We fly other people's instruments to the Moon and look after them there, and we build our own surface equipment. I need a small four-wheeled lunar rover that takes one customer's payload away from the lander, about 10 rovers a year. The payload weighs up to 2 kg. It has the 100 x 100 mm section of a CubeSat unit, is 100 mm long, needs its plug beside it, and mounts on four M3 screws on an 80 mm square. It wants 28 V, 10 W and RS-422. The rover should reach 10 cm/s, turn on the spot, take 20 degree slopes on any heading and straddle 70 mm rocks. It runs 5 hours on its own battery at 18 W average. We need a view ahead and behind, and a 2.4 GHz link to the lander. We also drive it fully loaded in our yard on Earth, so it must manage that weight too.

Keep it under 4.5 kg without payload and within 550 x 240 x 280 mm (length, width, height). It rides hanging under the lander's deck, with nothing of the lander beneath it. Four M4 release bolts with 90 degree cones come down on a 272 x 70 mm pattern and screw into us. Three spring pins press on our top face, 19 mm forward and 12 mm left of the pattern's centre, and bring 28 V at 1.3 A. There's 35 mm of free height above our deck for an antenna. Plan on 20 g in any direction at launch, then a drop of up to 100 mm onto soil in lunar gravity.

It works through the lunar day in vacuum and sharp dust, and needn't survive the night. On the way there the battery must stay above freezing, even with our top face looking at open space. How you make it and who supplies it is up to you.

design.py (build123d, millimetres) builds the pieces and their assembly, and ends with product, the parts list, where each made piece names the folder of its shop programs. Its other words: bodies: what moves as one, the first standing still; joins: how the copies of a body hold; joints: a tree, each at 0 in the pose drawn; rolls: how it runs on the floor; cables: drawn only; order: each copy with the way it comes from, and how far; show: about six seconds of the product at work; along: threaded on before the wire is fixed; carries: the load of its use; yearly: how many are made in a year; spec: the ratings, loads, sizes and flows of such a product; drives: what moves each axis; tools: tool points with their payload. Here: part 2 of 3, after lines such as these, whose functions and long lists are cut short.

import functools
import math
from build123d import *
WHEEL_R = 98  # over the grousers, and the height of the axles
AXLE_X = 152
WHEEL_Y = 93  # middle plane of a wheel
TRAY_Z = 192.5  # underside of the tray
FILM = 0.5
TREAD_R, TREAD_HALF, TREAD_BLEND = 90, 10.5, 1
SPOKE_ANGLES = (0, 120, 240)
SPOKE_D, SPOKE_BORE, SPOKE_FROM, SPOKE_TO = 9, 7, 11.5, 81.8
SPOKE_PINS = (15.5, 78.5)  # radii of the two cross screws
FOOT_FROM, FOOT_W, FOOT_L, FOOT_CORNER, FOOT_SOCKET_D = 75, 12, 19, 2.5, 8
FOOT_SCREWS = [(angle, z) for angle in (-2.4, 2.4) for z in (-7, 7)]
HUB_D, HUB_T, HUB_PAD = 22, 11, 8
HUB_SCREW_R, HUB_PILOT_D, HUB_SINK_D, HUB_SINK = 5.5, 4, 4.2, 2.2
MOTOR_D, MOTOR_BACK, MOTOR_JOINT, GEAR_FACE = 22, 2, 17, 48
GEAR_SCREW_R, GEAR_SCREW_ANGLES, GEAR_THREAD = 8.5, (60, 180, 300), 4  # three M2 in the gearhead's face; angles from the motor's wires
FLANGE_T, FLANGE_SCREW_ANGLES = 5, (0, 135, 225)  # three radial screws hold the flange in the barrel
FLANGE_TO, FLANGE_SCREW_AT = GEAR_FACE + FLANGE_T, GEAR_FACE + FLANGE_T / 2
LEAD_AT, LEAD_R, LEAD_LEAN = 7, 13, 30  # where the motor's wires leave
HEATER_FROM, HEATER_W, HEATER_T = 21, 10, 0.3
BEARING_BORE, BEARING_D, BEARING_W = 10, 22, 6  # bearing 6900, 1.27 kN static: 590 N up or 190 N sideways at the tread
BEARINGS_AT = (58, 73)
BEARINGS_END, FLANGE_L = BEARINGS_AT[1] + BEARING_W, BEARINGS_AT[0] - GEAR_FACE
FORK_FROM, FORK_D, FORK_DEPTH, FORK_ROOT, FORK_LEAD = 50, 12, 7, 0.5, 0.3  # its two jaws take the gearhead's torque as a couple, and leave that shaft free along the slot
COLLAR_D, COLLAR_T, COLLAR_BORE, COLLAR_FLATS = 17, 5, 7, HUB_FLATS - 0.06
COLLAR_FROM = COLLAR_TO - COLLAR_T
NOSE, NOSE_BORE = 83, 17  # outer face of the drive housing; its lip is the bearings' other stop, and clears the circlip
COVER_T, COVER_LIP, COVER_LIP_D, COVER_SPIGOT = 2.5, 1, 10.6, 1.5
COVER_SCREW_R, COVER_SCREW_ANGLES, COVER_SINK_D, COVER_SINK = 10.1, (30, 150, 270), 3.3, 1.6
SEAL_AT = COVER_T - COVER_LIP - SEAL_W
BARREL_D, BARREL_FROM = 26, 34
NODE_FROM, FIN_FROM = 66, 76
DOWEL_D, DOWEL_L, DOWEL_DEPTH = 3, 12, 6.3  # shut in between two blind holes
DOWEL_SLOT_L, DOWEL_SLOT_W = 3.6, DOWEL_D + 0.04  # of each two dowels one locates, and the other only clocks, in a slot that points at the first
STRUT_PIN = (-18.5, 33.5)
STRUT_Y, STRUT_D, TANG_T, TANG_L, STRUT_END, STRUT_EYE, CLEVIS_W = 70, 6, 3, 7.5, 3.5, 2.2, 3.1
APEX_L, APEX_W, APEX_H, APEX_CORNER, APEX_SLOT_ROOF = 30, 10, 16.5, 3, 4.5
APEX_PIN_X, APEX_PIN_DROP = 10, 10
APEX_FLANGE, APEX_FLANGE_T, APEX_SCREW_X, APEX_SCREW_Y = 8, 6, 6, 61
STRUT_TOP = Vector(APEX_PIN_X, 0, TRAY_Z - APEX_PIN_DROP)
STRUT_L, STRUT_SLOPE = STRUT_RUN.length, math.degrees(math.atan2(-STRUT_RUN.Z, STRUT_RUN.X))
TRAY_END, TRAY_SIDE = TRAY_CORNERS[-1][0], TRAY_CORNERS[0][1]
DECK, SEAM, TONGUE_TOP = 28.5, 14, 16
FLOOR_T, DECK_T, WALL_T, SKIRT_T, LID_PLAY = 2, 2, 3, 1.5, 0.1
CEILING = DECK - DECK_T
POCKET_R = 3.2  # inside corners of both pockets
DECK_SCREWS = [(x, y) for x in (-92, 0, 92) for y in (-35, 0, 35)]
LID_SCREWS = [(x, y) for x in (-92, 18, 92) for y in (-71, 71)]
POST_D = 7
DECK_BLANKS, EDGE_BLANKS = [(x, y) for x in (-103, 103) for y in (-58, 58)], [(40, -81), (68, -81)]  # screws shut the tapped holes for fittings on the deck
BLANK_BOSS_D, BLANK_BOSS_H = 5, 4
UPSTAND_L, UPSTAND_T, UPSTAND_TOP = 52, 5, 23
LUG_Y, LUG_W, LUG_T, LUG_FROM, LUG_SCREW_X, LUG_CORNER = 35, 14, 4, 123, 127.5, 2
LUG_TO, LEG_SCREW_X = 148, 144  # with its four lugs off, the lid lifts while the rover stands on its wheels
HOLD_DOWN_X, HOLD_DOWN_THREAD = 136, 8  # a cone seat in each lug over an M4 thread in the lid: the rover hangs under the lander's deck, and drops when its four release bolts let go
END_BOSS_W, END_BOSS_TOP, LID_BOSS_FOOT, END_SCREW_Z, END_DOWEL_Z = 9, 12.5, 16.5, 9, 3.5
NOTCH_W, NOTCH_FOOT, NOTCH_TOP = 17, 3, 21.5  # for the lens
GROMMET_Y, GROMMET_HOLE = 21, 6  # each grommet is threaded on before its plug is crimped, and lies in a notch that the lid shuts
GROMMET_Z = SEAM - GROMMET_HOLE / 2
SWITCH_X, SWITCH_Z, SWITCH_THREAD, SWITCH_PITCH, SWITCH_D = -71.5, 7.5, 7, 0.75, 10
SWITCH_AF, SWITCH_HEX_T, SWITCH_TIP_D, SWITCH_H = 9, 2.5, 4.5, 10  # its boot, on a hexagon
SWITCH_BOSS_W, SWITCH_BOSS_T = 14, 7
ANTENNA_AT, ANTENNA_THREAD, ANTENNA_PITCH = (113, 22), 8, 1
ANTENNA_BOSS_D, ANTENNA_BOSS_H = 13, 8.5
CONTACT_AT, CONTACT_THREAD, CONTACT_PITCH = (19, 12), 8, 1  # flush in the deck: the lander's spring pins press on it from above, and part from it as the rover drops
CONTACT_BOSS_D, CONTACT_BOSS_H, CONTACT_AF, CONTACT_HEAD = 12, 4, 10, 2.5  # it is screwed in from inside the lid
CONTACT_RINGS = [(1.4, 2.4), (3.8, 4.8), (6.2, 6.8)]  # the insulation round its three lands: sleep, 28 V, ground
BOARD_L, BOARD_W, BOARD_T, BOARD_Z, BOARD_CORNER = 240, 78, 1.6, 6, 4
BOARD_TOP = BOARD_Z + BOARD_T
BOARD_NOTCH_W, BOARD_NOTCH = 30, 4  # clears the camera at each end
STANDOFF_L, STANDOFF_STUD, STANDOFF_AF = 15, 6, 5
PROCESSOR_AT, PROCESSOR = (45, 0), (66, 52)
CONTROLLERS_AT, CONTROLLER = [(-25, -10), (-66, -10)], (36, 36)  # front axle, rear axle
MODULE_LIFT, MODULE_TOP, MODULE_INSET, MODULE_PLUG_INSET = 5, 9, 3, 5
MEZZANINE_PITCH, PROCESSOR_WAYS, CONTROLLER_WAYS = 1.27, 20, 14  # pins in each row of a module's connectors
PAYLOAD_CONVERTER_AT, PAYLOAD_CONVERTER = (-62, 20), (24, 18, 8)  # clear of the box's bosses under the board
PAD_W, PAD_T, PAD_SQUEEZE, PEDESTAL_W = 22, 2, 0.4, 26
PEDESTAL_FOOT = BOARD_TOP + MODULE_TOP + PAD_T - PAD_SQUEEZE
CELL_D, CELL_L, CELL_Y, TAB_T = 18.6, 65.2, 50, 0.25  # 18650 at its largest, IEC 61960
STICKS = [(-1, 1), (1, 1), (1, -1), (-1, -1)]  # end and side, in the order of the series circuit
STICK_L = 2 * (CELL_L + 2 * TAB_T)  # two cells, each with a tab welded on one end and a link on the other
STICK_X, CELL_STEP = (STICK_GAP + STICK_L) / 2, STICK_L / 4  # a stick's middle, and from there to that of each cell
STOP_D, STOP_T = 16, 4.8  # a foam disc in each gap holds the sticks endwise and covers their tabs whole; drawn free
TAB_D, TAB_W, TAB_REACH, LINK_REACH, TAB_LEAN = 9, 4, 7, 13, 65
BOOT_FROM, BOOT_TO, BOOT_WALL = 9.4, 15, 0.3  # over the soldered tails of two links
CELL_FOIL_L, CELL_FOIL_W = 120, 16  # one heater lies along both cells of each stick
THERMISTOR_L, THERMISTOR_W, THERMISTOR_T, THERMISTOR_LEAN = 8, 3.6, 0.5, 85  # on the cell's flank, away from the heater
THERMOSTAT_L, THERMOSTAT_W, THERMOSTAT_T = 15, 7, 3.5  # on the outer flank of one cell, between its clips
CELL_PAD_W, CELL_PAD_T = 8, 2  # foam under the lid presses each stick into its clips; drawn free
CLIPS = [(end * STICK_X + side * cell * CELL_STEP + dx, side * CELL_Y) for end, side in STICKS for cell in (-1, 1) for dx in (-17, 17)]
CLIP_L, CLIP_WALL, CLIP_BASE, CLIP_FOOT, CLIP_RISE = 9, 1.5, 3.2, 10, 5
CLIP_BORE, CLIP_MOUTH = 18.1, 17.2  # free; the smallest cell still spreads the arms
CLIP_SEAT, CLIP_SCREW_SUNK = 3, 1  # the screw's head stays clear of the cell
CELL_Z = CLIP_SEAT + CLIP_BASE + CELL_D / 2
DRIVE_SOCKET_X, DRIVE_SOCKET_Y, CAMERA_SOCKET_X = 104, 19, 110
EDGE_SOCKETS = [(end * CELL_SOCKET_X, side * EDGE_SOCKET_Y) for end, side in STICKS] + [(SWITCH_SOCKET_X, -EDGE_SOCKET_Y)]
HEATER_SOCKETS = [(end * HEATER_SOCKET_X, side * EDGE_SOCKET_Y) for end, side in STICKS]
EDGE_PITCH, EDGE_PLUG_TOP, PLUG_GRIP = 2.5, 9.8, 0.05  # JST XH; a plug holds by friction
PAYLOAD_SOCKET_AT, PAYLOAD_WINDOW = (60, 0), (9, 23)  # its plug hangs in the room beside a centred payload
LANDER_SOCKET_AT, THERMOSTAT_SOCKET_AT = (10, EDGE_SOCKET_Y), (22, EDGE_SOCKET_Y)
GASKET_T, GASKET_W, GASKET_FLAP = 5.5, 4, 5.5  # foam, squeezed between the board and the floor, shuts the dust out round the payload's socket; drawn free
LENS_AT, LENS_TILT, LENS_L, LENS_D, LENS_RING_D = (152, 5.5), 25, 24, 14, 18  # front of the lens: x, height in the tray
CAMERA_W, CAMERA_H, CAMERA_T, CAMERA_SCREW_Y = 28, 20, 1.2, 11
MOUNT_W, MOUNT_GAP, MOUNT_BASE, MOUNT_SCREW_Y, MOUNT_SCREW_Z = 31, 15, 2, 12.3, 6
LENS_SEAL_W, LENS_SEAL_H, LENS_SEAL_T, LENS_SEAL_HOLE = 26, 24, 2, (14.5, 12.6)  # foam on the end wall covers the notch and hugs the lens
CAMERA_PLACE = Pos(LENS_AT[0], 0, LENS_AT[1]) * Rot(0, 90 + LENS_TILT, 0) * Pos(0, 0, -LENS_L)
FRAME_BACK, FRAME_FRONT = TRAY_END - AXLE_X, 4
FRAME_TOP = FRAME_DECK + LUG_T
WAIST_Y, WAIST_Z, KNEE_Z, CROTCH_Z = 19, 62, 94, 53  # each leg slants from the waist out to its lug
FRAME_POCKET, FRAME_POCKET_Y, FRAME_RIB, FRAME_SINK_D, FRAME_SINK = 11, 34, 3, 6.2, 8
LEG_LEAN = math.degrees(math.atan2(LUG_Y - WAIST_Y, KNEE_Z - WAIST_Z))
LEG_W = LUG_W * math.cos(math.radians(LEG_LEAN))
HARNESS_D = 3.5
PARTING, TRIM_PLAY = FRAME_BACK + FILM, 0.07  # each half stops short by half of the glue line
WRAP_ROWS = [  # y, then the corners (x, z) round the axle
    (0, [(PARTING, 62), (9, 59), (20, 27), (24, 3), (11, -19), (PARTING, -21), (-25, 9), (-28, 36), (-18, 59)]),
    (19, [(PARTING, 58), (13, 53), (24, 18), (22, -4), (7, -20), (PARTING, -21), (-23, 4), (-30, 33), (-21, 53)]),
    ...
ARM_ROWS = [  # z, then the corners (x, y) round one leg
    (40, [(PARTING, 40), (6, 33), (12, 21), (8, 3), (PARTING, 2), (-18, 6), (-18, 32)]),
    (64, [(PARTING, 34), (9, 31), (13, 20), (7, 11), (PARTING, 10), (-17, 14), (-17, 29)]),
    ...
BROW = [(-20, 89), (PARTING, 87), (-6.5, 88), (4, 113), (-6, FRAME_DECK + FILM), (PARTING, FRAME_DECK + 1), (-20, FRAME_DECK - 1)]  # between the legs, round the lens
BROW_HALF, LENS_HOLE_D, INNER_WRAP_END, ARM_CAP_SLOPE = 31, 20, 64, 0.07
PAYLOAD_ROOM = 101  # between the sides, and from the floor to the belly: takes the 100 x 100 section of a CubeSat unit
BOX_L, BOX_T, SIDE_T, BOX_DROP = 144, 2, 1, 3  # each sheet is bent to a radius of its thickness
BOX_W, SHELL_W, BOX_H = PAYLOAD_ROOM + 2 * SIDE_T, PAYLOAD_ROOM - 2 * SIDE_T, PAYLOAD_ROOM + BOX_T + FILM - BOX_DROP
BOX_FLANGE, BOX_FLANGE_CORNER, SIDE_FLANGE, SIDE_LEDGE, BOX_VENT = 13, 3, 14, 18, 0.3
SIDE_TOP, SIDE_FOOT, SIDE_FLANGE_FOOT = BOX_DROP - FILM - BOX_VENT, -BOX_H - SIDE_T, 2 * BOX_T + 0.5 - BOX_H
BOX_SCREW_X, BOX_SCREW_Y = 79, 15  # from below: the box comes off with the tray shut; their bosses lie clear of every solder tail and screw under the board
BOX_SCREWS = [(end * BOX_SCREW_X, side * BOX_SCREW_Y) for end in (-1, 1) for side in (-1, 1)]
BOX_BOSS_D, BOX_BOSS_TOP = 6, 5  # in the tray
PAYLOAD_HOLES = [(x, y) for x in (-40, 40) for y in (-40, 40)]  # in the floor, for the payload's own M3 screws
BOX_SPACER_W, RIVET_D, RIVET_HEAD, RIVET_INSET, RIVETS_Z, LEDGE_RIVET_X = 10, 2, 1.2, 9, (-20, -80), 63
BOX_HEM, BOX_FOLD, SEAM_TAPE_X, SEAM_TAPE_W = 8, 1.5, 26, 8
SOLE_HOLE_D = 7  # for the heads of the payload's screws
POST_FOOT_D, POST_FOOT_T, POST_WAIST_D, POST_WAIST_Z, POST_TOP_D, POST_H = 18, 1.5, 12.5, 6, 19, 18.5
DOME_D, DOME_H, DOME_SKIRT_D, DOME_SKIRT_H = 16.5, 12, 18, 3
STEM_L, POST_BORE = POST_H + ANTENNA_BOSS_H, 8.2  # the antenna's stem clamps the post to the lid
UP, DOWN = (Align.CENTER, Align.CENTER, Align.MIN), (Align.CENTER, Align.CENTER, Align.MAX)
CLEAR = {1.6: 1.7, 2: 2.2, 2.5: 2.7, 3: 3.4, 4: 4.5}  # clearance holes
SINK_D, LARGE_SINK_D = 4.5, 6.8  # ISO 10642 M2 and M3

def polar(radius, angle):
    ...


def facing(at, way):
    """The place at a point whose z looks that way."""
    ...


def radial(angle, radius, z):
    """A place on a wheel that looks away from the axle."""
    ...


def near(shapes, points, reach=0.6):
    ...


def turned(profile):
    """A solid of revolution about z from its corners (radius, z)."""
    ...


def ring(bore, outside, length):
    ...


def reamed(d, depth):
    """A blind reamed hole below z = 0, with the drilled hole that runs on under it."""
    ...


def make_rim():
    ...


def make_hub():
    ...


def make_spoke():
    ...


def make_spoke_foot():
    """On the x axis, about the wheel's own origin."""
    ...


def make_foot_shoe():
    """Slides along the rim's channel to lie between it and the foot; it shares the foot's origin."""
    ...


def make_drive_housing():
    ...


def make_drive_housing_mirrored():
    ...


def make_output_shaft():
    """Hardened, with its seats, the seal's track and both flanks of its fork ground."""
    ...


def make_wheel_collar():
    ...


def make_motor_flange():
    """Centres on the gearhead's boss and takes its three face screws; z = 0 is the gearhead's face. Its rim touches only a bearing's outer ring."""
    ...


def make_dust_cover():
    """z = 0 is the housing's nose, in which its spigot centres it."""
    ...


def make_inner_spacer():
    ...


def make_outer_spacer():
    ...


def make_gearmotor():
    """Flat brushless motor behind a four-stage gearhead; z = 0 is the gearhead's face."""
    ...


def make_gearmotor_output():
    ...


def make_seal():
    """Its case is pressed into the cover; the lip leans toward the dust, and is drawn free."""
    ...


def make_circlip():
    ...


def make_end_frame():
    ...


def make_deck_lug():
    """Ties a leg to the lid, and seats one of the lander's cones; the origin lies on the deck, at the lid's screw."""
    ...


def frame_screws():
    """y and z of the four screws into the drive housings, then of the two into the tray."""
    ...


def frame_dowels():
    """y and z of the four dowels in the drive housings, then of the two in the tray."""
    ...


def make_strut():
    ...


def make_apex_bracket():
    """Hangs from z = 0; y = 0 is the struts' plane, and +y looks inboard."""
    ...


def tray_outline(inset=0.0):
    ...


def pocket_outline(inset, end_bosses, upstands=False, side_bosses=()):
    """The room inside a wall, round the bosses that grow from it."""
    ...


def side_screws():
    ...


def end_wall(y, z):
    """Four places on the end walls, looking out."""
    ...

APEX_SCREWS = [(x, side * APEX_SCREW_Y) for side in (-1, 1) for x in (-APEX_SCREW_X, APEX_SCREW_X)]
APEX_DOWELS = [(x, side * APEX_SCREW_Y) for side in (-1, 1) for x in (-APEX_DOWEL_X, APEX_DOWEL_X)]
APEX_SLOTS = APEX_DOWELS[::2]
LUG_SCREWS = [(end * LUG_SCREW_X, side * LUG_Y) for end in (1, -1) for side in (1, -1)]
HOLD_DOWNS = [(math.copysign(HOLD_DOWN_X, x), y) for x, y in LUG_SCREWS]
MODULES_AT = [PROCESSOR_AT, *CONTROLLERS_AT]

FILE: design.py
def make_tray():
    outside, tongue = tray_outline(), tray_outline(SKIRT_T + LID_PLAY)
    low_room, high_room, dowel_hole = pocket_outline(WALL_T, True, True), pocket_outline(WALL_T, False, True), reamed(DOWEL_D, DOWEL_DEPTH)
    with BuildPart() as tray:
        extrude(outside, SEAM)
        extrude(tongue, TONGUE_TOP)
        with Locations([(0, side * (TRAY_SIDE - SKIRT_T - LID_PLAY - UPSTAND_T / 2)) for side in (-1, 1)]):
            Box(UPSTAND_L, UPSTAND_T, UPSTAND_TOP, align=UP)
        extrude(Plane.XY.offset(FLOOR_T) * low_room, DECK, mode=Mode.SUBTRACT)
        extrude(Plane.XY.offset(END_BOSS_TOP) * high_room, DECK, mode=Mode.SUBTRACT)
        with Locations((TRAY_END, 0, NOTCH_FOOT), (-TRAY_END, 0, NOTCH_FOOT)):
            Box(2 * WALL_T + 2, NOTCH_W, DECK, align=UP, mode=Mode.SUBTRACT)
        with BuildSketch(Plane.YZ):
            with Locations((GROMMET_Y, TONGUE_TOP), (-GROMMET_Y, TONGUE_TOP)):
                SlotCenterToCenter(2 * (TONGUE_TOP - GROMMET_Z), GROMMET_HOLE, rotation=90)
        extrude(amount=TRAY_END, both=True, mode=Mode.SUBTRACT)
        with Locations(DECK_SCREWS):
            Cylinder(POST_D / 2, BOARD_Z, align=UP)
            Hole(1.25)  # M2.5
        with Locations(CLIPS):
            Cylinder(CLIP_L / 2, CLIP_SEAT, align=UP)
            Hole(1)  # M2
        with Locations(LID_SCREWS):
            Cylinder(POST_D / 2, SEAM, align=UP)
        with Locations([(x, y, SEAM) for x, y in LID_SCREWS]):
            Cylinder(1, 6.5, align=DOWN, mode=Mode.SUBTRACT)  # M2
            Cylinder(0.8, 8, align=DOWN, mode=Mode.SUBTRACT)
        with Locations(APEX_SCREWS):
            Hole(CLEAR[2.5] / 2)
        with Locations(APEX_DOWELS):
            Hole(DOWEL_D / 2)
        with Locations(BOX_SCREWS):
            Cylinder(BOX_BOSS_D / 2, BOX_BOSS_TOP, align=UP)
            Hole(1.5)  # M3
        with BuildSketch():
            with Locations(PAYLOAD_SOCKET_AT):
                RectangleRounded(*PAYLOAD_WINDOW, POCKET_R)
            with Locations(APEX_SLOTS):
                SlotOverall(DOWEL_SLOT_L, DOWEL_SLOT_W)
        extrude(amount=FLOOR_T, mode=Mode.SUBTRACT)
        with Locations(end_wall(LUG_Y, END_DOWEL_Z)):
            add(dowel_hole, mode=Mode.SUBTRACT)
        with Locations(end_wall(LUG_Y, END_SCREW_Z)):
            Cylinder(1.5, 9, align=DOWN, mode=Mode.SUBTRACT)  # M3
            Cylinder(1.25, 11, align=DOWN, mode=Mode.SUBTRACT)
        with Locations(end_wall(MOUNT_SCREW_Y, MOUNT_SCREW_Z)):
            CounterSinkHole(CLEAR[2] / 2, SINK_D / 2, WALL_T, 90)
        with Locations(side_screws()):
            Cylinder(1, SKIRT_T + UPSTAND_T + 1, align=DOWN, mode=Mode.SUBTRACT)  # M2
        with Locations(facing((SWITCH_X, -TRAY_SIDE, SWITCH_Z), (0, -1, 0))):
            Cylinder(SWITCH_THREAD / 2, SWITCH_BOSS_T, align=DOWN, mode=Mode.SUBTRACT)  # M7 x 0.75
    return tray.part


def make_lid():
    """The radiator: it shares the tray's origin."""
    outside, low_room, high_room = tray_outline(), tray_outline(SKIRT_T), pocket_outline(SKIRT_T, True, side_bosses=EDGE_BLANKS)
    with BuildPart() as lid:
        extrude(Plane.XY.offset(SEAM) * outside, DECK - SEAM)
        chamfer(lid.edges().group_by(Axis.Z)[-1], 0.4)
        extrude(low_room, LID_BOSS_FOOT, mode=Mode.SUBTRACT)
        extrude(high_room, CEILING, mode=Mode.SUBTRACT)
        with Locations((TRAY_END, 0, 0), (-TRAY_END, 0, 0)):
            Box(2 * WALL_T, NOTCH_W, NOTCH_TOP, align=UP, mode=Mode.SUBTRACT)
        with BuildSketch(Plane.XY.offset(PEDESTAL_FOOT)):  # they lead the modules' heat to the deck
            with Locations(MODULES_AT):
                RectangleRounded(PEDESTAL_W, PEDESTAL_W, 2)
        extrude(amount=CEILING - PEDESTAL_FOOT)
        with Locations([(x, y, DECK) for x, y in DECK_SCREWS]):
            Cylinder(POST_D / 2, DECK - BOARD_TOP - STANDOFF_L, align=DOWN)
            Hole(CLEAR[2.5] / 2)
        with Locations([(x, y, DECK) for x, y in LID_SCREWS]):
            Cylinder(POST_D / 2, DECK - SEAM, align=DOWN)
            CounterSinkHole(CLEAR[2] / 2, SINK_D / 2, counter_sink_angle=90)
        with Locations([(x, y, DECK) for x, y in DECK_BLANKS]):
            Cylinder(BLANK_BOSS_D / 2, BLANK_BOSS_H, align=DOWN)
        with Locations([(x, y, DECK) for x, y in DECK_BLANKS + EDGE_BLANKS]):
            CounterSinkHole(1, SINK_D / 2, BLANK_BOSS_H + 1, 90)  # M2
            Cylinder(0.8, BLANK_BOSS_H + 2.5, align=DOWN, mode=Mode.SUBTRACT)
        with Locations((*ANTENNA_AT, DECK)):
            Cylinder(ANTENNA_BOSS_D / 2, ANTENNA_BOSS_H, align=DOWN)
            Hole(ANTENNA_THREAD / 2)  # M8 x 1
        with Locations((*CONTACT_AT, DECK)):
            Cylinder(CONTACT_BOSS_D / 2, CONTACT_BOSS_H, align=DOWN)
            Hole(CONTACT_THREAD / 2)  # M8 x 1
        with Locations(LUG_SCREWS):
            Hole(2)  # M4
        with Locations([(x, y, DECK) for x, y in HOLD_DOWNS]):
            Cylinder(2, HOLD_DOWN_THREAD, align=DOWN, mode=Mode.SUBTRACT)  # M4
            Cylinder(1.65, HOLD_DOWN_THREAD + 2, align=DOWN, mode=Mode.SUBTRACT)
        with Locations(side_screws()):
            CounterSinkHole(CLEAR[2] / 2, SINK_D / 2, SKIRT_T, 90)
    return lid.part


def make_radiator_tape():
    """Cut from clear film that is sold silvered on its back: it mirrors the sunlight and sheds the heat. PET stands for FEP"""
    outline = tray_outline(FILM)
    with BuildPart() as tape:
        with BuildSketch():
            add(outline)
            with Locations(DECK_SCREWS + LID_SCREWS + DECK_BLANKS + EDGE_BLANKS):
                Circle(SINK_D / 2 + 0.5, mode=Mode.SUBTRACT)
            with Locations(ANTENNA_AT):
                Circle(POST_FOOT_D / 2 + 0.3, mode=Mode.SUBTRACT)
            with Locations(CONTACT_AT):
                Circle(CONTACT_THREAD / 2 + 0.3, mode=Mode.SUBTRACT)
            with Locations([(math.copysign(TRAY_END, x), y) for x, y in LUG_SCREWS]):
                RectangleRounded(2 * (TRAY_END - LUG_FROM) + 1, LUG_W + 1, LUG_CORNER, mode=Mode.SUBTRACT)
        extrude(amount=FILM)
    return tape.part


# ======== Electronics
def module_posts(size):
    return [(a * (size[0] / 2 - MODULE_INSET), b * (size[1] / 2 - MODULE_INSET)) for a in (-1, 1) for b in (-1, 1)]


MODULE_SCREWS = [(x + dx, y + dy) for (x, y), size in zip(MODULES_AT, (PROCESSOR, CONTROLLER, CONTROLLER)) for dx, dy in module_posts(size)]


def board_outline():
    with BuildSketch() as outline:
        RectangleRounded(BOARD_L, BOARD_W, BOARD_CORNER)
        with Locations((BOARD_L / 2, 0), (-BOARD_L / 2, 0)):
            RectangleRounded(2 * BOARD_NOTCH, BOARD_NOTCH_W, 2, mode=Mode.SUBTRACT)
    return outline.sketch


def make_carrier_board():
    outline = board_outline()
    with BuildPart() as board:
        extrude(outline, BOARD_T)
        with Locations(DECK_SCREWS):
            Hole(CLEAR[2.5] / 2)
        with Locations(MODULE_SCREWS):
            Hole(CLEAR[2] / 2)
    return board.part


def module(size, ways, chips):
    """A plug-in module on four tapped posts and two mezzanine connectors; chips: x, y, length, width, top."""
    with BuildPart() as unit:
        with Locations((0, 0, MODULE_LIFT)):
            Box(*size, BOARD_T, align=UP)
        fillet(unit.edges().filter_by(Axis.Z), 2)
        with Locations(module_posts(size)):
            Cylinder(2.2, MODULE_LIFT + BOARD_T + 0.6, align=UP)
            Hole(1)  # M2
        with Locations([(0, side * (size[1] / 2 - MODULE_PLUG_INSET)) for side in (-1, 1)]):
            Box(ways * MEZZANINE_PITCH + 0.5, 4, MODULE_LIFT, align=UP)
        for x, y, length, width, top in chips:
            with Locations((x, y, MODULE_LIFT)):
                Box(length, width, top - MODULE_LIFT, align=UP)
    return unit.part


def make_processor():
    memory = [(23, y, 12, 8, 7.8) for y in (-15, -5, 5, 15)]
    return module(PROCESSOR, PROCESSOR_WAYS, [(0, 0, PAD_W, PAD_W, MODULE_TOP), (-22, -9, 13, 14, 7.8), (-22, 10, 14, 14, 8.6), (0, -19, 12, 8, 8.2), *memory])


def make_motor_controller():
    return module(CONTROLLER, CONTROLLER_WAYS, [(0, 0, PEDESTAL_W, PEDESTAL_W, MODULE_TOP)])


def make_payload_converter():
    """Holds the payload's supply at 28 V while the battery's voltage swings."""
    with BuildPart() as converter:
        Box(*PAYLOAD_CONVERTER, align=UP)
        fillet(converter.edges().filter_by(Axis.Z), 1)
    return converter.part


def make_thermal_pad():
    with BuildPart() as pad:
        with BuildSketch():
            RectangleRounded(PAD_W, PAD_W, 1)
        extrude(amount=PAD_T)
    return pad.part


def make_cell():
    r = CELL_D / 2
    return turned([(0, 0), (r - 0.4, 0), (r, 0.5), (r, CELL_L - 1.7), (r - 0.4, CELL_L - 1.2), (3.3, CELL_L - 1.2), (3.3, CELL_L), (0, CELL_L)])


def cell_strip(reach):
    with BuildPart() as strip:
        with BuildSketch():
            Circle(TAB_D / 2)
            with Locations((reach / 2, 0)):
                SlotOverall(reach, TAB_W)
        extrude(amount=TAB_T / 2, both=True)
    return strip.part


def make_cell_tab():
    """On each end of a stick; its short tail takes a wire, and ends well inside the cell's outline."""
    return cell_strip(TAB_REACH)


def make_cell_link():
    """Welded to one cell while it is still loose; the tails of two links meet outside the stick, and are soldered together."""
    return cell_strip(LINK_REACH)


def make_link_boot():
    """Along x, as shrunk on."""
    with BuildPart() as boot:
        with BuildSketch(Plane.YZ.offset(BOOT_FROM)):
            RectangleRounded(TAB_W + 2 * BOOT_WALL, 2 * (TAB_T + BOOT_WALL), BOOT_WALL)
            Rectangle(TAB_W, 2 * TAB_T, mode=Mode.SUBTRACT)
        extrude(amount=BOOT_TO - BOOT_FROM)
    return boot.part


def make_cell_pad():
    with BuildPart() as pad:
        with BuildSketch():
            RectangleRounded(CELL_FOIL_L, CELL_PAD_W, 1)
        extrude(amount=-CELL_PAD_T)
    return pad.part


def make_cell_stop():
    with BuildPart() as stop:
        Cylinder(STOP_D / 2, STOP_T, align=UP)
    return stop.part


def make_cell_clip():
    """Along z, about the axis of its bore; it opens toward +y."""
    r = CLIP_BORE / 2
    barb = math.sqrt(r**2 - (CLIP_MOUTH / 2) ** 2)
    with BuildPart() as clip:
        with BuildSketch() as section:
            Circle(r + CLIP_WALL)
            with Locations((0, -r - CLIP_BASE)):
                Rectangle(CLIP_FOOT, r, align=(Align.CENTER, Align.MIN))
            fillet([v for v in section.vertices() if -r - 1 < v.Y < -1], 1.6)
            Circle(r, mode=Mode.SUBTRACT)
            mouth = [(CLIP_MOUTH / 2, barb), (CLIP_MOUTH / 2, barb + 0.6), (CLIP_MOUTH / 2 + 0.5, CLIP_RISE), (2 * r, CLIP_RISE), (2 * r, 2 * r)]
            Polygon(*mouth, *[(-x, y) for x, y in mouth[::-1]], align=None, mode=Mode.SUBTRACT)
        extrude(amount=CLIP_L / 2, both=True)
        with Locations(facing((0, 1 - r, 0), (0, 1, 0))):
            CounterSinkHole(CLEAR[2] / 2, SINK_D / 2 + CLIP_SCREW_SUNK + 1, CLIP_BASE + 1, 90)
    return clip.part


def cell_foil(length, width, thickness):
    """Stuck on the +x side of a cell that lies along z."""
    arc = math.degrees(2 * width / CELL_D)
    with BuildPart() as foil:
        with BuildSketch(Plane.XZ.rotated((0, 0, -arc / 2))):
            with Locations((CELL_D / 2, 0)):
                Rectangle(thickness, length, align=(Align.MIN, Align.CENTER))
        revolve(axis=Axis.Z, revolution_arc=arc)
    return foil.part


def socket(length, width, height, depth):
    """A shrouded header, open toward +z, with a keyway in one long wall."""
    with BuildPart() as shroud:
        Box(length, width, height, align=UP)
        with Locations((0, 0, height)):
            Box(length - 1.4, width - 1.4, depth, align=DOWN, mode=Mode.SUBTRACT)
        with Locations((0, width / 2, height)):
            Box(2, 2, depth, align=DOWN, mode=Mode.SUBTRACT)
    return shroud.part


def plug(length, width, height, depth, top):
    """The housing that fits that header, drawn mated."""
    with BuildPart() as housing:
        with Locations((0, 0, height - depth)):
            Box(length - 1.4, width - 1.4 + PLUG_GRIP, top - height + depth, align=UP)
        with Locations((0, width / 2 - 0.7, height - depth)):
            Box(1.8, 1.2, depth, align=UP)
        with Locations((0, 0, top)):
            Box(length, width - 1.4, 1, align=DOWN)
    return housing.part


DRIVE_SOCKET, PAYLOAD_SOCKET = (21.9, 4.8, 7.6, 5), (17.9, 4.5, 6, 4.5)  # JST PH 10 and 8
EDGE_SOCKET, HEATER_SOCKET = (9.9, 5.75, 7, 5), (12.4, 5.75, 7, 5)  # JST XH 3 and 4
LANDER_SOCKET, THERMOSTAT_SOCKET = (7.9, 4.5, 6, 4.5), (5.9, 4.5, 6, 4.5)  # JST PH 3 and 2
DRIVE_PLUG_TOP, SMALL_PLUG_TOP = 9.6, 8


def make_lander_contact():
    """Three concentric lands, so that it needs no clocking; z = 0 is its shoulder, and its lead leaves the hexagon's back."""
    top = CONTACT_BOSS_H + FILM
    with BuildPart() as contact:
        Cylinder(CONTACT_THREAD / 2, top, align=UP)  # M8 x 1
        chamfer(contact.edges().sort_by(Axis.Z)[-1], 0.3)
        with BuildSketch():
            RegularPolygon(CONTACT_AF / 2, 6, major_radius=False)
        extrude(amount=-CONTACT_HEAD)
        with Locations((0, 0, top - 0.2)):
            add([ring(inside, outside, 0.2) for inside, outside in CONTACT_RINGS], mode=Mode.SUBTRACT)
    return contact.part


def make_thermostat():
    """Bedded in heat-conducting adhesive on the +x side of a cell that lies along z."""
    with BuildPart() as thermostat:
        with BuildSketch():
            RectangleRounded(CELL_D + 2 * THERMOSTAT_T, THERMOSTAT_W, 1.5)
            Rectangle(CELL_D, CELL_D, align=(Align.MIN, Align.CENTER), mode=Mode.INTERSECT)
            Circle(CELL_D / 2, mode=Mode.SUBTRACT)
        extrude(amount=THERMOSTAT_L / 2, both=True)
    return thermostat.part


def make_payload_gasket():
    length, width = PAYLOAD_SOCKET[:2]
    with BuildPart() as gasket:
        with BuildSketch():
            RectangleRounded(length + 2 * GASKET_FLAP, width + 2 * GASKET_FLAP, GASKET_W)
            Rectangle(length, width, mode=Mode.SUBTRACT)
        extrude(amount=GASKET_T)
    return gasket.part


def make_ribbon_socket():
    with BuildPart() as body:
        Box(5.6, 12, 2, align=UP)
        with Locations((2, 0, 1)):
            Box(4, 8.2, 0.5, mode=Mode.SUBTRACT)
    return body.part


def make_switch():
    with BuildPart() as switch:
        boot = [(4, 0), (4, SWITCH_HEX_T + 1), (2.8, SWITCH_HEX_T + 2.5), (SWITCH_TIP_D / 2, SWITCH_H), (0, SWITCH_H)]
        add(turned([(0, -13), (2.9, -13), (2.9, -7), (SWITCH_THREAD / 2, -7), (SWITCH_THREAD / 2, 0), *boot]))
        fillet(switch.edges().sort_by(Axis.Z)[-1], 1.5)
        with BuildSketch():
            RegularPolygon(SWITCH_AF / 2, 6, major_radius=False)
            Circle(SWITCH_D / 2, mode=Mode.INTERSECT)
        extrude(amount=SWITCH_HEX_T)
        with Locations((1.6, 0, -13), (-1.6, 0, -13)):
            Box(0.5, 2, 3, align=DOWN)
    return switch.part


def make_camera():
    """Looks along +z from the face of its board; +x is down."""
    with BuildPart() as camera:
        Box(CAMERA_H, CAMERA_W, CAMERA_T, align=DOWN)
        with Locations((0, CAMERA_SCREW_Y), (0, -CAMERA_SCREW_Y)):
            Hole(CLEAR[2] / 2)
        Box(LENS_D, LENS_D, 4, align=UP)
        r, rim = LENS_D / 2, LENS_RING_D / 2
        add(turned([(0, 0), (r, 0), (r, LENS_L - 7), (6, LENS_L - 7), (6, LENS_L - 5), (r, LENS_L - 5), (rim, LENS_L - 4), (rim, LENS_L), (rim - 1.2, LENS_L), (4.5, LENS_L - 2), (2.5, LENS_L - 1.3), (0, LENS_L - 1)]))  # M12 lens
        with Locations((4, 0, -CAMERA_T)):
            Box(5, 12, 2, align=DOWN)  # ribbon connector
    return camera.part


MOUNT_ORIGIN = Pos(TRAY_END - WALL_T, 0, FLOOR_T)


def make_camera_mount():
    """Two cheeks on a foot; the origin is the corner between the tray's floor and its end wall."""
    seat = MOUNT_ORIGIN.inverse() * CAMERA_PLACE
    low, high = ((seat * Pos(x, 0, 0)).position for x in (CAMERA_H / 2, -4))
    with BuildPart() as mount:
        with BuildSketch(Plane.XZ):
            Polygon((low.X, 0), (0, 0), (0, high.Z), (high.X, high.Z), (low.X, low.Z), align=None)
        extrude(amount=MOUNT_W / 2, both=True)
        with Locations((0, 0, MOUNT_BASE)):
            Box(MOUNT_W, MOUNT_GAP, DECK, align=UP, mode=Mode.SUBTRACT)
        with Locations([seat * Pos(0, side * CAMERA_SCREW_Y) for side in (-1, 1)]):
            Cylinder(1, 20, mode=Mode.SUBTRACT)  # M2
        with Locations([facing((0, side * MOUNT_SCREW_Y, MOUNT_SCREW_Z - FLOOR_T), (1, 0, 0)) for side in (-1, 1)]):
            Cylinder(1, 30, mode=Mode.SUBTRACT)  # M2
    return mount.part


def make_lens_seal():
    """Lies on the end wall, with y up from the tray's underside; it stretches over the lens's ring."""
    run = LENS_AT[0] - TRAY_END - LENS_SEAL_T / 2
    with BuildPart() as seal:
        with BuildSketch():
            RectangleRounded(LENS_SEAL_W, LENS_SEAL_H, 2, align=(Align.CENTER, Align.MIN))
            with Locations((0, LENS_AT[1] + run * math.tan(math.radians(LENS_TILT)))):
                SlotOverall(*LENS_SEAL_HOLE, rotation=90, mode=Mode.SUBTRACT)
        extrude(amount=LENS_SEAL_T)
    return seal.part


def make_antenna_post():
    with BuildPart() as post:
        with BuildSketch(Plane.XZ) as section:
            Polygon((0, 0), (POST_FOOT_D / 2, 0), (POST_FOOT_D / 2, POST_FOOT_T), (POST_WAIST_D / 2, POST_FOOT_T + 1.8), (POST_WAIST_D / 2, POST_WAIST_Z + 1.5),
                    (POST_TOP_D / 2, POST_H - 2), (POST_TOP_D / 2, POST_H), (0, POST_H), align=None)
            fillet(near(section.vertices(), [(POST_WAIST_D / 2, POST_FOOT_T + 1.8)]), 2)
            fillet(near(section.vertices(), [(POST_WAIST_D / 2, POST_WAIST_Z + 1.5), (POST_TOP_D / 2, POST_H - 2)]), 8)
        revolve(axis=Axis.Z)
        Hole(POST_BORE / 2)
    return post.part


def make_antenna():
    """A dome on a threaded stem; z = 0 is the dome's underside."""
    with BuildPart() as antenna:
        with BuildSketch(Plane.XZ):
            with BuildLine():
                Polyline((0, DOME_H), (0, 0), (DOME_SKIRT_D / 2, 0), (DOME_SKIRT_D / 2, DOME_SKIRT_H), (DOME_D / 2, DOME_H - DOME_D / 2))
                CenterArc((0, DOME_H - DOME_D / 2), DOME_D / 2, 0, 90)
            make_face()
        revolve(axis=Axis.Z)
        Cylinder(ANTENNA_THREAD / 2, STEM_L, align=DOWN)  # M8 x 1
        chamfer(antenna.edges().sort_by(Axis.Z)[0], 0.6)
    return antenna.part


# ======== Payload box
RIVET_Y = BOX_W / 2 - RIVET_INSET
END_RIVETS = [(end * BOX_L / 2, side * RIVET_Y, z) for end in (1, -1) for side in (1, -1) for z in RIVETS_Z]
LEDGE_RIVETS = [(end * LEDGE_RIVET_X, side * RIVET_Y) for end in (1, -1) for side in (1, -1)]


def box_holes():
    """Through the shell and the sides: place and diameter."""
    rivets = [facing(at, (at[0], 0, 0)) for at in END_RIVETS] + [facing((x, y, SIDE_FOOT), (0, 0, -1)) for x, y in LEDGE_RIVETS]
    return [(rivets, RIVET_D + 0.1), ([facing((x, y, SIDE_FOOT), (0, 0, -1)) for x, y in PAYLOAD_HOLES], CLEAR[3])]


def make_box_shell():
    """Floor, both ends and their top flanges, which point outward."""
    corner = 2 * BOX_T
    with BuildPart() as shell:
        with BuildSketch(Plane.XZ):
            RectangleRounded(BOX_L, 2 * BOX_H, corner)
            RectangleRounded(BOX_L - 2 * BOX_T, 2 * (BOX_H - BOX_T), BOX_T, mode=Mode.SUBTRACT)
            with Locations((0, -corner)):
                Rectangle(2 * BOX_L, BOX_H, align=(Align.CENTER, Align.MAX), mode=Mode.INTERSECT)
        extrude(amount=SHELL_W / 2, both=True)
        with BuildSketch(Plane.XZ):
            with Locations([(end * (BOX_L - BOX_T), -BOX_H / 2) for end in (1, -1)]):
                RectangleRounded(BOX_L, BOX_H, corner)
                RectangleRounded(BOX_L - 2 * BOX_T, BOX_H - 2 * BOX_T, BOX_T, mode=Mode.SUBTRACT)
            Rectangle(BOX_L + 2 * BOX_FLANGE, 2 * corner, mode=Mode.INTERSECT)
        extrude(amount=SHELL_W / 2, both=True)
        tips = shell.edges().filter_by(Axis.Z).group_by(Axis.X)
        fillet(tips[0] + tips[-1], BOX_FLANGE_CORNER)
        with Locations(BOX_SCREWS):
            Hole(CLEAR[3] / 2, BOX_T)
        for places, d in box_holes():
            with Locations(places):
                Hole(d / 2, BOX_T + SIDE_T)
    return shell.part


def make_box_side():
    """The right one, about the box's origin: a flange lies inside each end, and a ledge carries the floor's edge."""
    length, corner = BOX_L - 2 * BOX_T, 2 * SIDE_T
    with BuildPart() as side:
        with BuildSketch(Plane.XY.offset(SIDE_FLANGE_FOOT)):
            RectangleRounded(length, BOX_W, corner)
            RectangleRounded(length - 2 * SIDE_T, PAYLOAD_ROOM, SIDE_T, mode=Mode.SUBTRACT)
            with Locations((0, -BOX_W / 2)):
                Rectangle(BOX_L, 2 * SIDE_FLANGE, mode=Mode.INTERSECT)
        extrude(amount=SIDE_TOP - SIDE_FLANGE_FOOT)
        with BuildSketch(Plane.YZ):
            with Locations((0, SIDE_FOOT + BOX_H / 2)):
                RectangleRounded(BOX_W, BOX_H, corner)
                RectangleRounded(PAYLOAD_ROOM, BOX_H - 2 * SIDE_T, SIDE_T, mode=Mode.SUBTRACT)
            with Locations((-BOX_W / 2, SIDE_FOOT)):
                Rectangle(2 * SIDE_LEDGE, 2 * SIDE_LEDGE, mode=Mode.INTERSECT)
        extrude(amount=length / 2 - corner, both=True)
        for places, d in box_holes():
            with Locations(places):
                Hole(d / 2, BOX_T + SIDE_T)
    return side.part


def make_box_spacer():
    """Keeps the tray's heat from the box, and shuts the gap over its end."""
    with BuildPart() as spacer:
        with BuildSketch():
            RectangleRounded(BOX_SPACER_W, BOX_W + 2 * FILM, 1)
            with Locations((0, BOX_SCREW_Y), (0, -BOX_SCREW_Y)):
                Circle(CLEAR[3] / 2, mode=Mode.SUBTRACT)
        extrude(amount=BOX_DROP)
    return spacer.part


# ======== Blankets
SLEEVE_L, SLEEVE_SEAM, SLEEVE_NOTCH_Z = BOX_L + 2 * RIVET_HEAD, 0.2, -BOX_T - 0.5
SOLE_Z = SIDE_FOOT - RIVET_HEAD


def make_box_sleeve():
    """Round the four walls of the box, notched for its flanges, with the seam on the right."""
    with BuildPart() as sleeve:
        with BuildSketch(Plane.XY.offset(SIDE_FOOT)):
            RectangleRounded(SLEEVE_L + 2 * FILM, BOX_W + 2 * FILM, BOX_FOLD + FILM)
            RectangleRounded(SLEEVE_L, BOX_W, BOX_FOLD, mode=Mode.SUBTRACT)
            with Locations((SEAM_TAPE_X, -BOX_W / 2)):
                Rectangle(SLEEVE_SEAM, 4 * FILM, mode=Mode.SUBTRACT)
        extrude(amount=SIDE_TOP - SIDE_FOOT)
        with Locations((0, 0, SLEEVE_NOTCH_Z)):
            Box(2 * BOX_L, BOX_W - 2 * BOX_FOLD, BOX_H, align=UP, mode=Mode.SUBTRACT)
    return sleeve.part


def make_seam_tape():
    with BuildPart() as tape:
        Box(SEAM_TAPE_W, SIDE_TOP - SOLE_Z - BOX_HEM - SLEEVE_SEAM, FILM, align=(Align.CENTER, Align.MAX, Align.MIN))
    return tape.part


SOLE_L, SOLE_W, SOLE_CORNER = SLEEVE_L + 2 * FILM, BOX_W + 2 * FILM, 1.5


def make_box_sole():
    """Under the box, on the heads of its rivets, and folded up over the sleeve on all four sides."""
    with BuildPart() as sole:
        for plane, span, width in ((Plane.XZ, SOLE_L, SOLE_W), (Plane.YZ, SOLE_W, SOLE_L)):
            with BuildSketch(plane):
                with Locations((0, 2 * BOX_HEM)):
                    RectangleRounded(span + 2 * FILM, 4 * BOX_HEM + 2 * FILM, 2 * FILM)
                    RectangleRounded(span, 4 * BOX_HEM, FILM, mode=Mode.SUBTRACT)
                Rectangle(2 * span, 2 * BOX_HEM, mode=Mode.INTERSECT)
            extrude(amount=width / 2 - SOLE_CORNER, both=True)
        with Locations(PAYLOAD_HOLES):
            Hole(SOLE_HOLE_D / 2)
    return sole.part


BAND = (0, -FILM, LUG_Y + LUG_W / 2 + 0.5)  # how far it lies off the tray, z of its lower edge, y of its ends
HEM = (FILM, DECK - 4, 50)  # the tape along the band's upper edge; it is not folded onto the deck


def tray_band(off, foot, ends, switch=False):
    """Round the right side of the tray, from leg to leg."""
    outside, inside = tray_outline(-off - FILM), tray_outline(-off)
    with BuildPart() as band:
        with BuildSketch(Plane.XY.offset(foot)):
            add(outside)
            add(inside, mode=Mode.SUBTRACT)
            with Locations((0, -ends)):
                Rectangle(4 * TRAY_END, 2 * TRAY_SIDE, align=(Align.CENTER, Align.MAX), mode=Mode.INTERSECT)
        extrude(amount=DECK - foot)
        if switch:
            with Locations(facing((SWITCH_X, -TRAY_SIDE, SWITCH_Z), (0, -1, 0))):
                Cylinder(SWITCH_D / 2 + 0.5, 4 * FILM, mode=Mode.SUBTRACT)
    return band.part


def make_right_band():
    return tray_band(*BAND, switch=True)


def make_left_band():
    return tray_band(*BAND)


def make_hem_tape():
    return tray_band(*HEM)


def make_belly_blanket():
    outline = tray_outline()
    with BuildPart() as belly:
        with BuildSketch():
            add(outline)
            with Locations((BOX_SCREW_X, 0), (-BOX_SCREW_X, 0)):
                RectangleRounded(BOX_SPACER_W + 1, BOX_W + 2 * FILM + 1, 1, mode=Mode.SUBTRACT)
            with Locations([(0, side * (STRUT_Y - APEX_FLANGE / 2)) for side in (-1, 1)]):
                RectangleRounded(APEX_L + 2, APEX_W + APEX_FLANGE + 2, 1, mode=Mode.SUBTRACT)
            with Locations(PAYLOAD_SOCKET_AT):
                RectangleRounded(*PAYLOAD_WINDOW, POCKET_R, mode=Mode.SUBTRACT)
        extrude(amount=FILM)
    return belly.part


def drawn_in(corners, wall):
    """A polygon with each side moved inward by wall; corners on the parting stay on it."""
    points = [Vector(*p) for p in corners]
    turn = math.copysign(1, sum(a.cross(b).Z for a, b in zip(points, points[1:] + points[:1])))
    sides = [Vector(0, 0, turn).cross(b - a).normalized() for a, b in zip(points, points[1:] + points[:1])]
    return [p + (Vector(0, wall / max(a.Y, b.Y, key=abs)) if p.X == PARTING else (a + b) * (wall / (1 + a.dot(b)))) for p, a, b in zip(points, sides[-1:] + sides[:-1], sides)]

@functools.cache
def wrap_body(wall):
    """The creased shape of the film round an end frame and its drives; with wall, the room inside it."""
    def taut(rows, place):
        return Solid.make_loft([Wire.make_polygon([place(at, p) for p in drawn_in(corners, wall)]) for at, corners in rows], ruled=True)

    past = [(FIN_FROM + 4 + wall, WRAP_ROWS[-1][1])]
    across = [(-y, corners) for y, corners in (WRAP_ROWS + past)[:0:-1]] + WRAP_ROWS + past
    (below, wide), (top, narrow) = ARM_ROWS[-2:]
    cap = [(a + (u - a) * wall / (top - below), b + (v - b) * wall / (top - below)) for (a, b), (u, v) in zip(narrow, wide)]
    rising = [(ARM_ROWS[0][0] + wall, ARM_ROWS[0][1]), *ARM_ROWS[1:-1], (top - wall, cap)]
    with BuildPart() as body:
        add(taut(across, lambda y, p: (p.X, y, p.Y)))
        add([taut(rising, lambda z, p: (p.X, side * p.Y, z - ARM_CAP_SLOPE * p.X * (z >= FRAME_TOP))) for side in (-1, 1)])
        add(taut([(wall - BROW_HALF, BROW), (BROW_HALF - wall, BROW)], lambda y, p: (p.X, y, p.Y)))
    return body.part


def wrap_box(outer):
    """The two corners of the box that one half of the wrap is trimmed to."""
    if outer:
        return (PARTING + TRIM_PLAY, -FIN_FROM, -40), (40, FIN_FROM, 140)
    return (-40, -INNER_WRAP_END, -40), (PARTING - TRIM_PLAY, INNER_WRAP_END, TRAY_Z - FILM - TRIM_PLAY - WHEEL_R)


LENS_IN_FRAME = Pos(-AXLE_X, 0, TRAY_Z - WHEEL_R) * CAMERA_PLACE * Pos(0, 0, LENS_L)


def wrap_half(outer):
    skin, room = wrap_body(0), wrap_body(FILM)
    low, high = map(Vector, wrap_box(outer))
    with BuildPart() as half:
        with Locations((low + high) / 2):
            Box(*(high - low))
        add(skin, mode=Mode.INTERSECT)
        add(room, mode=Mode.SUBTRACT)
        if outer:
            with Locations(LENS_IN_FRAME):
                Cylinder(LENS_HOLE_D / 2, 8, mode=Mode.SUBTRACT)
    return half.part


def make_outer_wrap():
    return wrap_half(True)


def make_inner_wrap():
    return wrap_half(False)


# ======== Standard parts
def socket_screw(d, length, head, key):
    """head: the corners (radius, z) of its outline."""
    top = head[-1][1]
    with BuildPart() as screw:
        add(turned([(0, -length), (0.38 * d, -length), (d / 2, 0.12 * d - length), *head, (0, top)]))
        with BuildSketch(Plane.XY.offset(top)):
            RegularPolygon(key / 2, 6, major_radius=False)
        extrude(amount=-0.35 * d, mode=Mode.SUBTRACT)
    return screw.part


def cap_screw(d, length):
    r, key = {1.6: (1.5, 1.5), 2: (1.9, 1.5), 2.5: (2.25, 2), 3: (2.75, 2.5)}[d]
    return socket_screw(d, length, [(d / 2, 0), (r, 0), (r, 0.9 * d), (r - 0.08 * d, d)], key)


def button_screw(d, length):
    r, key = {2.5: (2.35, 1.5), 3: (2.85, 2), 4: (3.8, 2.5)}[d]
    return socket_screw(d, length, [(d / 2, 0), (r, 0), (r, 0.08 * d), (0.9 * r, 0.22 * d), (0.68 * r, 0.42 * d), (0.41 * r, 0.55 * d)], key)


def sunk_screw(d, length):
    return socket_screw(d, length, [(d / 2, -0.62 * d), (1.12 * d, 0)], {2: 1.3, 3: 2}[d])


def hexagon(across, height, bore):
    with BuildPart() as nut:
        with BuildSketch():
            RegularPolygon(across / 2, 6, major_radius=False)
            Circle(bore / 2, mode=Mode.SUBTRACT)
        extrude(amount=height)
    return nut.part


def make_standoff():
    with BuildPart() as standoff:
        add(hexagon(STANDOFF_AF, STANDOFF_L, 2.5))
        with Locations((0, 0, -STANDOFF_STUD)):
            Cylinder(1.25, STANDOFF_STUD + STANDOFF_L - 6, align=UP)
    return standoff.part


def dowel(d, length):
    return turned([(0, 0), (0.4 * d, 0), (d / 2, 0.1 * d), (d / 2, length - 0.1 * d), (0.4 * d, length), (0, length)])


def make_rivet():
    head = [(RIVET_D / 2, 0), (1.75, 0), (1.5, 0.6), (0.8, 1.05), (0, RIVET_HEAD)]
    return turned(head + [(r, -BOX_T - SIDE_T - z) for r, z in head[::-1]])


def make_grommet():
    neck = GROMMET_HOLE / 2
    return turned([(2, 1.5), (4, 1.5), (4.5, 0.8), (4.5, 0), (neck, 0), (neck, -WALL_T), (4.5, -WALL_T), (4.5, -WALL_T - 0.8), (4, -WALL_T - 1.5), (2, -WALL_T - 1.5)])


def make_cable_tie():
    """Round a leg of the end frame and the harness on its front face."""
    def loop(gap):
        half, nose = LEG_W / 2 + gap, FRAME_FRONT + HARNESS_D + 0.3 + gap
        return [(FRAME_BACK - gap, -half), (FRAME_FRONT + gap / 2, -half), (nose, -2 - gap / 2), (nose, 2 + gap / 2), (FRAME_FRONT + gap / 2, half), (FRAME_BACK - gap, half)]

    with BuildPart() as tie:
        with BuildSketch():
            Polygon(*loop(1), align=None)
            Polygon(*loop(0), align=None, mode=Mode.SUBTRACT)
        extrude(amount=1.25, both=True)
        with Locations((FRAME_BACK, 0)):
            Box(3.6, 5, 4.7, align=(Align.MAX, Align.CENTER, Align.CENTER))
    return tie.part


# ======== Places
ENDS = (1, -1)  # front, rear
CORNERS = {"front left": (1, 1), "front right": (1, -1), "rear right": (-1, -1), "rear left": (-1, 1)}
HUB_ANGLES = (337.5, 68, 272, 142)  # of each wheel's first spoke, above +x
RIM_PLACES = (Rot(180, 0, 0), Rot(0, 0, 120) * Rot(180, 0, 0), Rot(0, 0, 240), Rot(0, 0, 0))  # which bay has the large hole
IN_TRAY = Pos(0, 0, TRAY_Z)
IN_BOX = Pos(0, 0, TRAY_Z - BOX_DROP)
FLIP = Rot(180, 0, 0)
HALVES = [Rot(0, 0, 90 - 90 * end) for end in ENDS]
FRAMES = [half * Pos(AXLE_X, 0, WHEEL_R) for half in HALVES]


def on_axle(corner, angle):
    """z runs out along that wheel's axle from the middle plane, and x points angle above +x."""
    end, side = corner
    return Pos(end * AXLE_X, 0, WHEEL_R) * Rot(-90 * side, 0, 0) * Rot(0, 0, -side * angle)


def station(at):
    return Pos(0, 0, at)


SHAFTS = [on_axle(corner, angle) for corner, angle in zip(CORNERS.values(), HUB_ANGLES)]
WHEELS = [shaft * station(WHEEL_Y) for shaft in SHAFTS]
SPOKES = [wheel * Rot(0, 0, angle) for wheel in WHEELS for angle in SPOKE_ANGLES]
MOTORS = [on_axle(corner, 90 - corner[0] * LEAD_LEAN) for corner in CORNERS.values()]
NOSES = [on_axle(corner, 90 + 90 * corner[1]) * station(NOSE) for corner in CORNERS.values()]
CAMERAS = [IN_TRAY * half * CAMERA_PLACE for half in HALVES]
IN_STICKS = [IN_TRAY * Plane((end * STICK_X, side * CELL_Y, CELL_Z), x_dir=(0, 0, 1), z_dir=(side, 0, 0)).location for end, side in STICKS]  # x up, y inboard, z toward plus
STOPS = [(k, pole) for k, (end, side) in enumerate(STICKS) for pole in (-1, 1) if pole == end * side or end < 0]  # the stick and the pole that each stop is stuck on
LEAN = Rot(0, 0, TAB_LEAN)
WATCHED = STICKS.index((1, 1))  # the stick whose inner cell carries the thermostat
THERMOSTAT_PLACE = IN_STICKS[WATCHED] * Rot(0, 0, -90) * station(-CELL_STEP)
ACROSS = Rot(-90, 0, 0)


def at_corners(place):
    """One place at each wheel; place(side) gives it for the front frame."""
    return [FRAMES[end < 0] * place(end * side) for end, side in CORNERS.values()]


def in_tray(points, z):
    return [IN_TRAY * Pos(x, y, z) for x, y in points]


def along_edges(points):
    return [IN_TRAY * Pos(x, y, BOARD_TOP) * Rot(0, 0, 180 * (y < 0)) for x, y in points]


PLACES = {
    "Spoke": [spoke * radial(0, SPOKE_FROM, 0) for spoke in SPOKES],
    "Rim screw": [spoke * radial(angle, TREAD_R, z) for spoke in SPOKES for angle, z in FOOT_SCREWS],
    "Spoke screw": [spoke * Pos(SPOKE_PINS[0], SPOKE_D / 2) * ACROSS for spoke in SPOKES],
    "Foot screw": [spoke * Pos(SPOKE_PINS[1], FOOT_W / 2) * ACROSS for spoke in SPOKES],
    "Spoke nut": [spoke * Pos(r, -w / 2) * ACROSS * FLIP for spoke in SPOKES for r, w in zip(SPOKE_PINS, (SPOKE_D, FOOT_W))],
    "Hub screw": [wheel * Pos(0, y, HUB_T / 2 - HUB_SINK) for wheel in WHEELS for y in (-HUB_SCREW_R, HUB_SCREW_R)],
    "Gearhead screw": [motor * Pos(*polar(GEAR_SCREW_R, angle), FLANGE_TO) for motor in MOTORS for angle in GEAR_SCREW_ANGLES],
    "Flange screw": [motor * radial(angle, BARREL_D / 2, FLANGE_SCREW_AT) for motor in MOTORS for angle in FLANGE_SCREW_ANGLES],
    "Cross pin": [shaft * radial(0, 0, COLLAR_FROM + COLLAR_T / 2) for shaft in SHAFTS],
    "Cover screw": [nose * Pos(*polar(COVER_SCREW_R, angle), COVER_T - COVER_SINK) for nose in NOSES for angle in COVER_SCREW_ANGLES],
    "Dowel": [frame * facing((FRAME_BACK - DOWEL_L / 2, y, z), (1, 0, 0)) for frame in FRAMES for y, z in frame_dowels()],
    "Apex dowel": in_tray(APEX_DOWELS, -APEX_FLANGE_T),
    "Frame screw": [frame * facing((FRAME_FRONT - FRAME_SINK, y, z), (1, 0, 0)) for frame in FRAMES for y, z in frame_screws()],
    "Deck lug": [IN_TRAY * Pos(x, y, DECK) * HALVES[x < 0] for x, y in LUG_SCREWS],
    "Lug screw": in_tray(LUG_SCREWS, DECK + LUG_T),
    "Leg screw": in_tray([(math.copysign(LEG_SCREW_X, x), y) for x, y in LUG_SCREWS], DECK + LUG_T),
    "Cable tie": at_corners(lambda side: Pos(0, side * (WAIST_Y + LUG_Y) / 2, (WAIST_Z + KNEE_Z) / 2) * Rot(-side * LEG_LEAN, 0, 0) * station(-9)),
    "Strut": [HALVES[end < 0] * Pos(STRUT_TOP) * Pos(0, end * side * STRUT_Y) * Rot(0, STRUT_SLOPE, 0) for end, side in CORNERS.values()],
    "Apex pin screw": [facing((end * APEX_PIN_X, side * (STRUT_Y + APEX_W / 2), STRUT_TOP.Z), (0, side, 0)) for end, side in CORNERS.values()],
    "Node screw": at_corners(lambda side: facing((STRUT_PIN[0], side * FIN_FROM, STRUT_PIN[1]), (0, side, 0))),
    "Apex screw": in_tray(APEX_SCREWS, FLOOR_T),
    "Box screw": [IN_BOX * Pos(x, y, -BOX_T) * FLIP for x, y in BOX_SCREWS],
    "Rivet": [IN_BOX * place for place in box_holes()[0][0]],
    "Cell clip": [IN_TRAY * Plane((x, y, CELL_Z + (CLIP_BORE - CELL_D) / 2), x_dir=(0, 1, 0), z_dir=(1, 0, 0)).location for x, y in CLIPS],
    "Clip screw": in_tray(CLIPS, CLIP_SEAT + CLIP_BASE - CLIP_SCREW_SUNK),
    "Cell": [stick * station(pole * CELL_STEP - CELL_L / 2) for stick in IN_STICKS for pole in (-1, 1)],
    "Cell tab": [stick * LEAN * station(pole * (STICK_L - TAB_T) / 2) for stick in IN_STICKS for pole in (-1, 1)],
    "Cell link": [stick * LEAN * station(pole * TAB_T / 2) for stick in IN_STICKS for pole in (-1, 1)],
    "Cell stop": [IN_STICKS[k] * facing((0, 0, pole * STICK_L / 2), (0, 0, pole)) for k, pole in STOPS],
    "Cell thermistor": [stick * Rot(0, 0, THERMISTOR_LEAN) * station(-end * side * CELL_STEP) for stick, (end, side) in zip(IN_STICKS, STICKS)],
    "Module screw": [place * FLIP for place in in_tray(MODULE_SCREWS, BOARD_Z)],
    "Drive socket": [IN_TRAY * Pos(end * (DRIVE_SOCKET_X - DRIVE_SOCKET[2] / 2), side * DRIVE_SOCKET_Y, BOARD_TOP + DRIVE_SOCKET[1] / 2) * Rot(0, 0, 90 * end) * Rot(90, 0, 0) for end, side in CORNERS.values()],
    "Edge socket": along_edges(EDGE_SOCKETS),
    "Heater socket": along_edges(HEATER_SOCKETS),
    "Lander socket": along_edges([LANDER_SOCKET_AT]),
    "Thermostat socket": along_edges([THERMOSTAT_SOCKET_AT]),
    "Lens seal": [IN_TRAY * half * Plane.YZ.offset(TRAY_END).location for half in HALVES],
    "Camera screw": [camera * Pos(0, y, -CAMERA_T) * FLIP for camera in CAMERAS for y in (-CAMERA_SCREW_Y, CAMERA_SCREW_Y)],
    "Mount screw": [IN_TRAY * place for place in end_wall(MOUNT_SCREW_Y, MOUNT_SCREW_Z)],
    "Grommet": [IN_TRAY * place for place in end_wall(GROMMET_Y, GROMMET_Z)],
    "Deck screw": in_tray(DECK_SCREWS, DECK),
    "Lid screw": in_tray(LID_SCREWS, DECK),
    "Blanking screw": in_tray(DECK_BLANKS + EDGE_BLANKS, DECK),
    "Side screw": [IN_TRAY * place for place in side_screws()],
}


def copies(piece, places):
    return [place * piece for place in places]


if __name__ == "__main__":
    antenna = IN_TRAY * Pos(*ANTENNA_AT, DECK)
    payload_socket = IN_TRAY * Pos(*PAYLOAD_SOCKET_AT, BOARD_Z) * Rot(0, 0, 90) * FLIP
    in_gap = station((BOARD_Z - FLOOR_T - GASKET_T) / 2)
    bearings = [shaft * station(at) for shaft in SHAFTS for at in BEARINGS_AT]
    between = [shaft * station(BEARINGS_AT[0] + BEARING_W) for shaft in SHAFTS]
    assembly = Compound(children=[
        IN_TRAY * make_tray(),  # Tray-1
        IN_TRAY * make_lid(),  # Radiator lid-1
        IN_TRAY * station(DECK) * make_radiator_tape(),  # Radiator tape-1
        *copies(make_end_frame(), FRAMES),  # End frame
        *copies(make_deck_lug(), PLACES["Deck lug"]),  # Deck lug
        *copies(make_drive_housing(), [frame * Rot(90, 0, 0) for frame in FRAMES]),  # Drive housing
        *copies(make_drive_housing_mirrored(), [frame * Rot(90, 0, 0) for frame in FRAMES]),  # Mirrored drive housing
        *copies(make_strut(), PLACES["Strut"]),  # Strut
        *copies(make_apex_bracket(), [IN_TRAY * half * Pos(0, -STRUT_Y) for half in HALVES]),  # Apex bracket
        *copies(make_rim(), [wheel * place for wheel, place in zip(WHEELS, RIM_PLACES)]),  # Rim
        *copies(make_hub(), WHEELS),  # Hub
        *copies(make_spoke(), PLACES["Spoke"]),  # Spoke
        *copies(make_spoke_foot(), SPOKES),  # Spoke foot
        *copies(make_foot_shoe(), SPOKES),  # Foot shoe
        *copies(make_output_shaft(), [shaft * station(FORK_FROM) for shaft in SHAFTS]),  # Output shaft
        *copies(make_wheel_collar(), [shaft * station(COLLAR_FROM) for shaft in SHAFTS]),  # Wheel collar
        *copies(make_motor_flange(), [motor * station(GEAR_FACE) for motor in MOTORS]),  # Motor flange
        *copies(make_dust_cover(), NOSES),  # Dust cover
        *copies(make_inner_spacer(), between),  # Inner spacer
        *copies(make_outer_spacer(), between),  # Outer spacer
        *copies(ring(BEARING_BORE, 13.8, BEARING_W), bearings),  # Bearing inner ring
        *copies(ring(14.4, BEARING_D, BEARING_W), bearings),  # Bearing outer ring
        *copies(make_circlip(), [shaft * station(BEARINGS_END) for shaft in SHAFTS]),  # Circlip
        *copies(make_seal(), [nose * station(SEAL_AT) for nose in NOSES]),  # Lip seal
        *copies(make_gearmotor(), [motor * station(GEAR_FACE) for motor in MOTORS]),  # Gearmotor
        *copies(make_gearmotor_output(), [shaft * station(GEAR_FACE) for shaft in SHAFTS]),  # Gearmotor output
        *copies(ring(MOTOR_D, MOTOR_D + 2 * HEATER_T, HEATER_W), [motor * station(HEATER_FROM) for motor in MOTORS]),  # Drive heater
        IN_TRAY * station(BOARD_Z) * make_carrier_board(),  # Carrier board-1
        IN_TRAY * Pos(*PROCESSOR_AT, BOARD_TOP) * make_processor(),  # Processor module-1
        *copies(make_motor_controller(), in_tray(CONTROLLERS_AT, BOARD_TOP)),  # Motor controller
        IN_TRAY * Pos(*PAYLOAD_CONVERTER_AT, BOARD_TOP) * make_payload_converter(),  # Payload converter-1
        *copies(make_thermal_pad(), in_tray(MODULES_AT, BOARD_TOP + MODULE_TOP)),  # Thermal pad
        *copies(make_standoff(), in_tray(DECK_SCREWS, BOARD_TOP)),  # Standoff
        *copies(socket(*DRIVE_SOCKET), PLACES["Drive socket"]),  # Drive socket
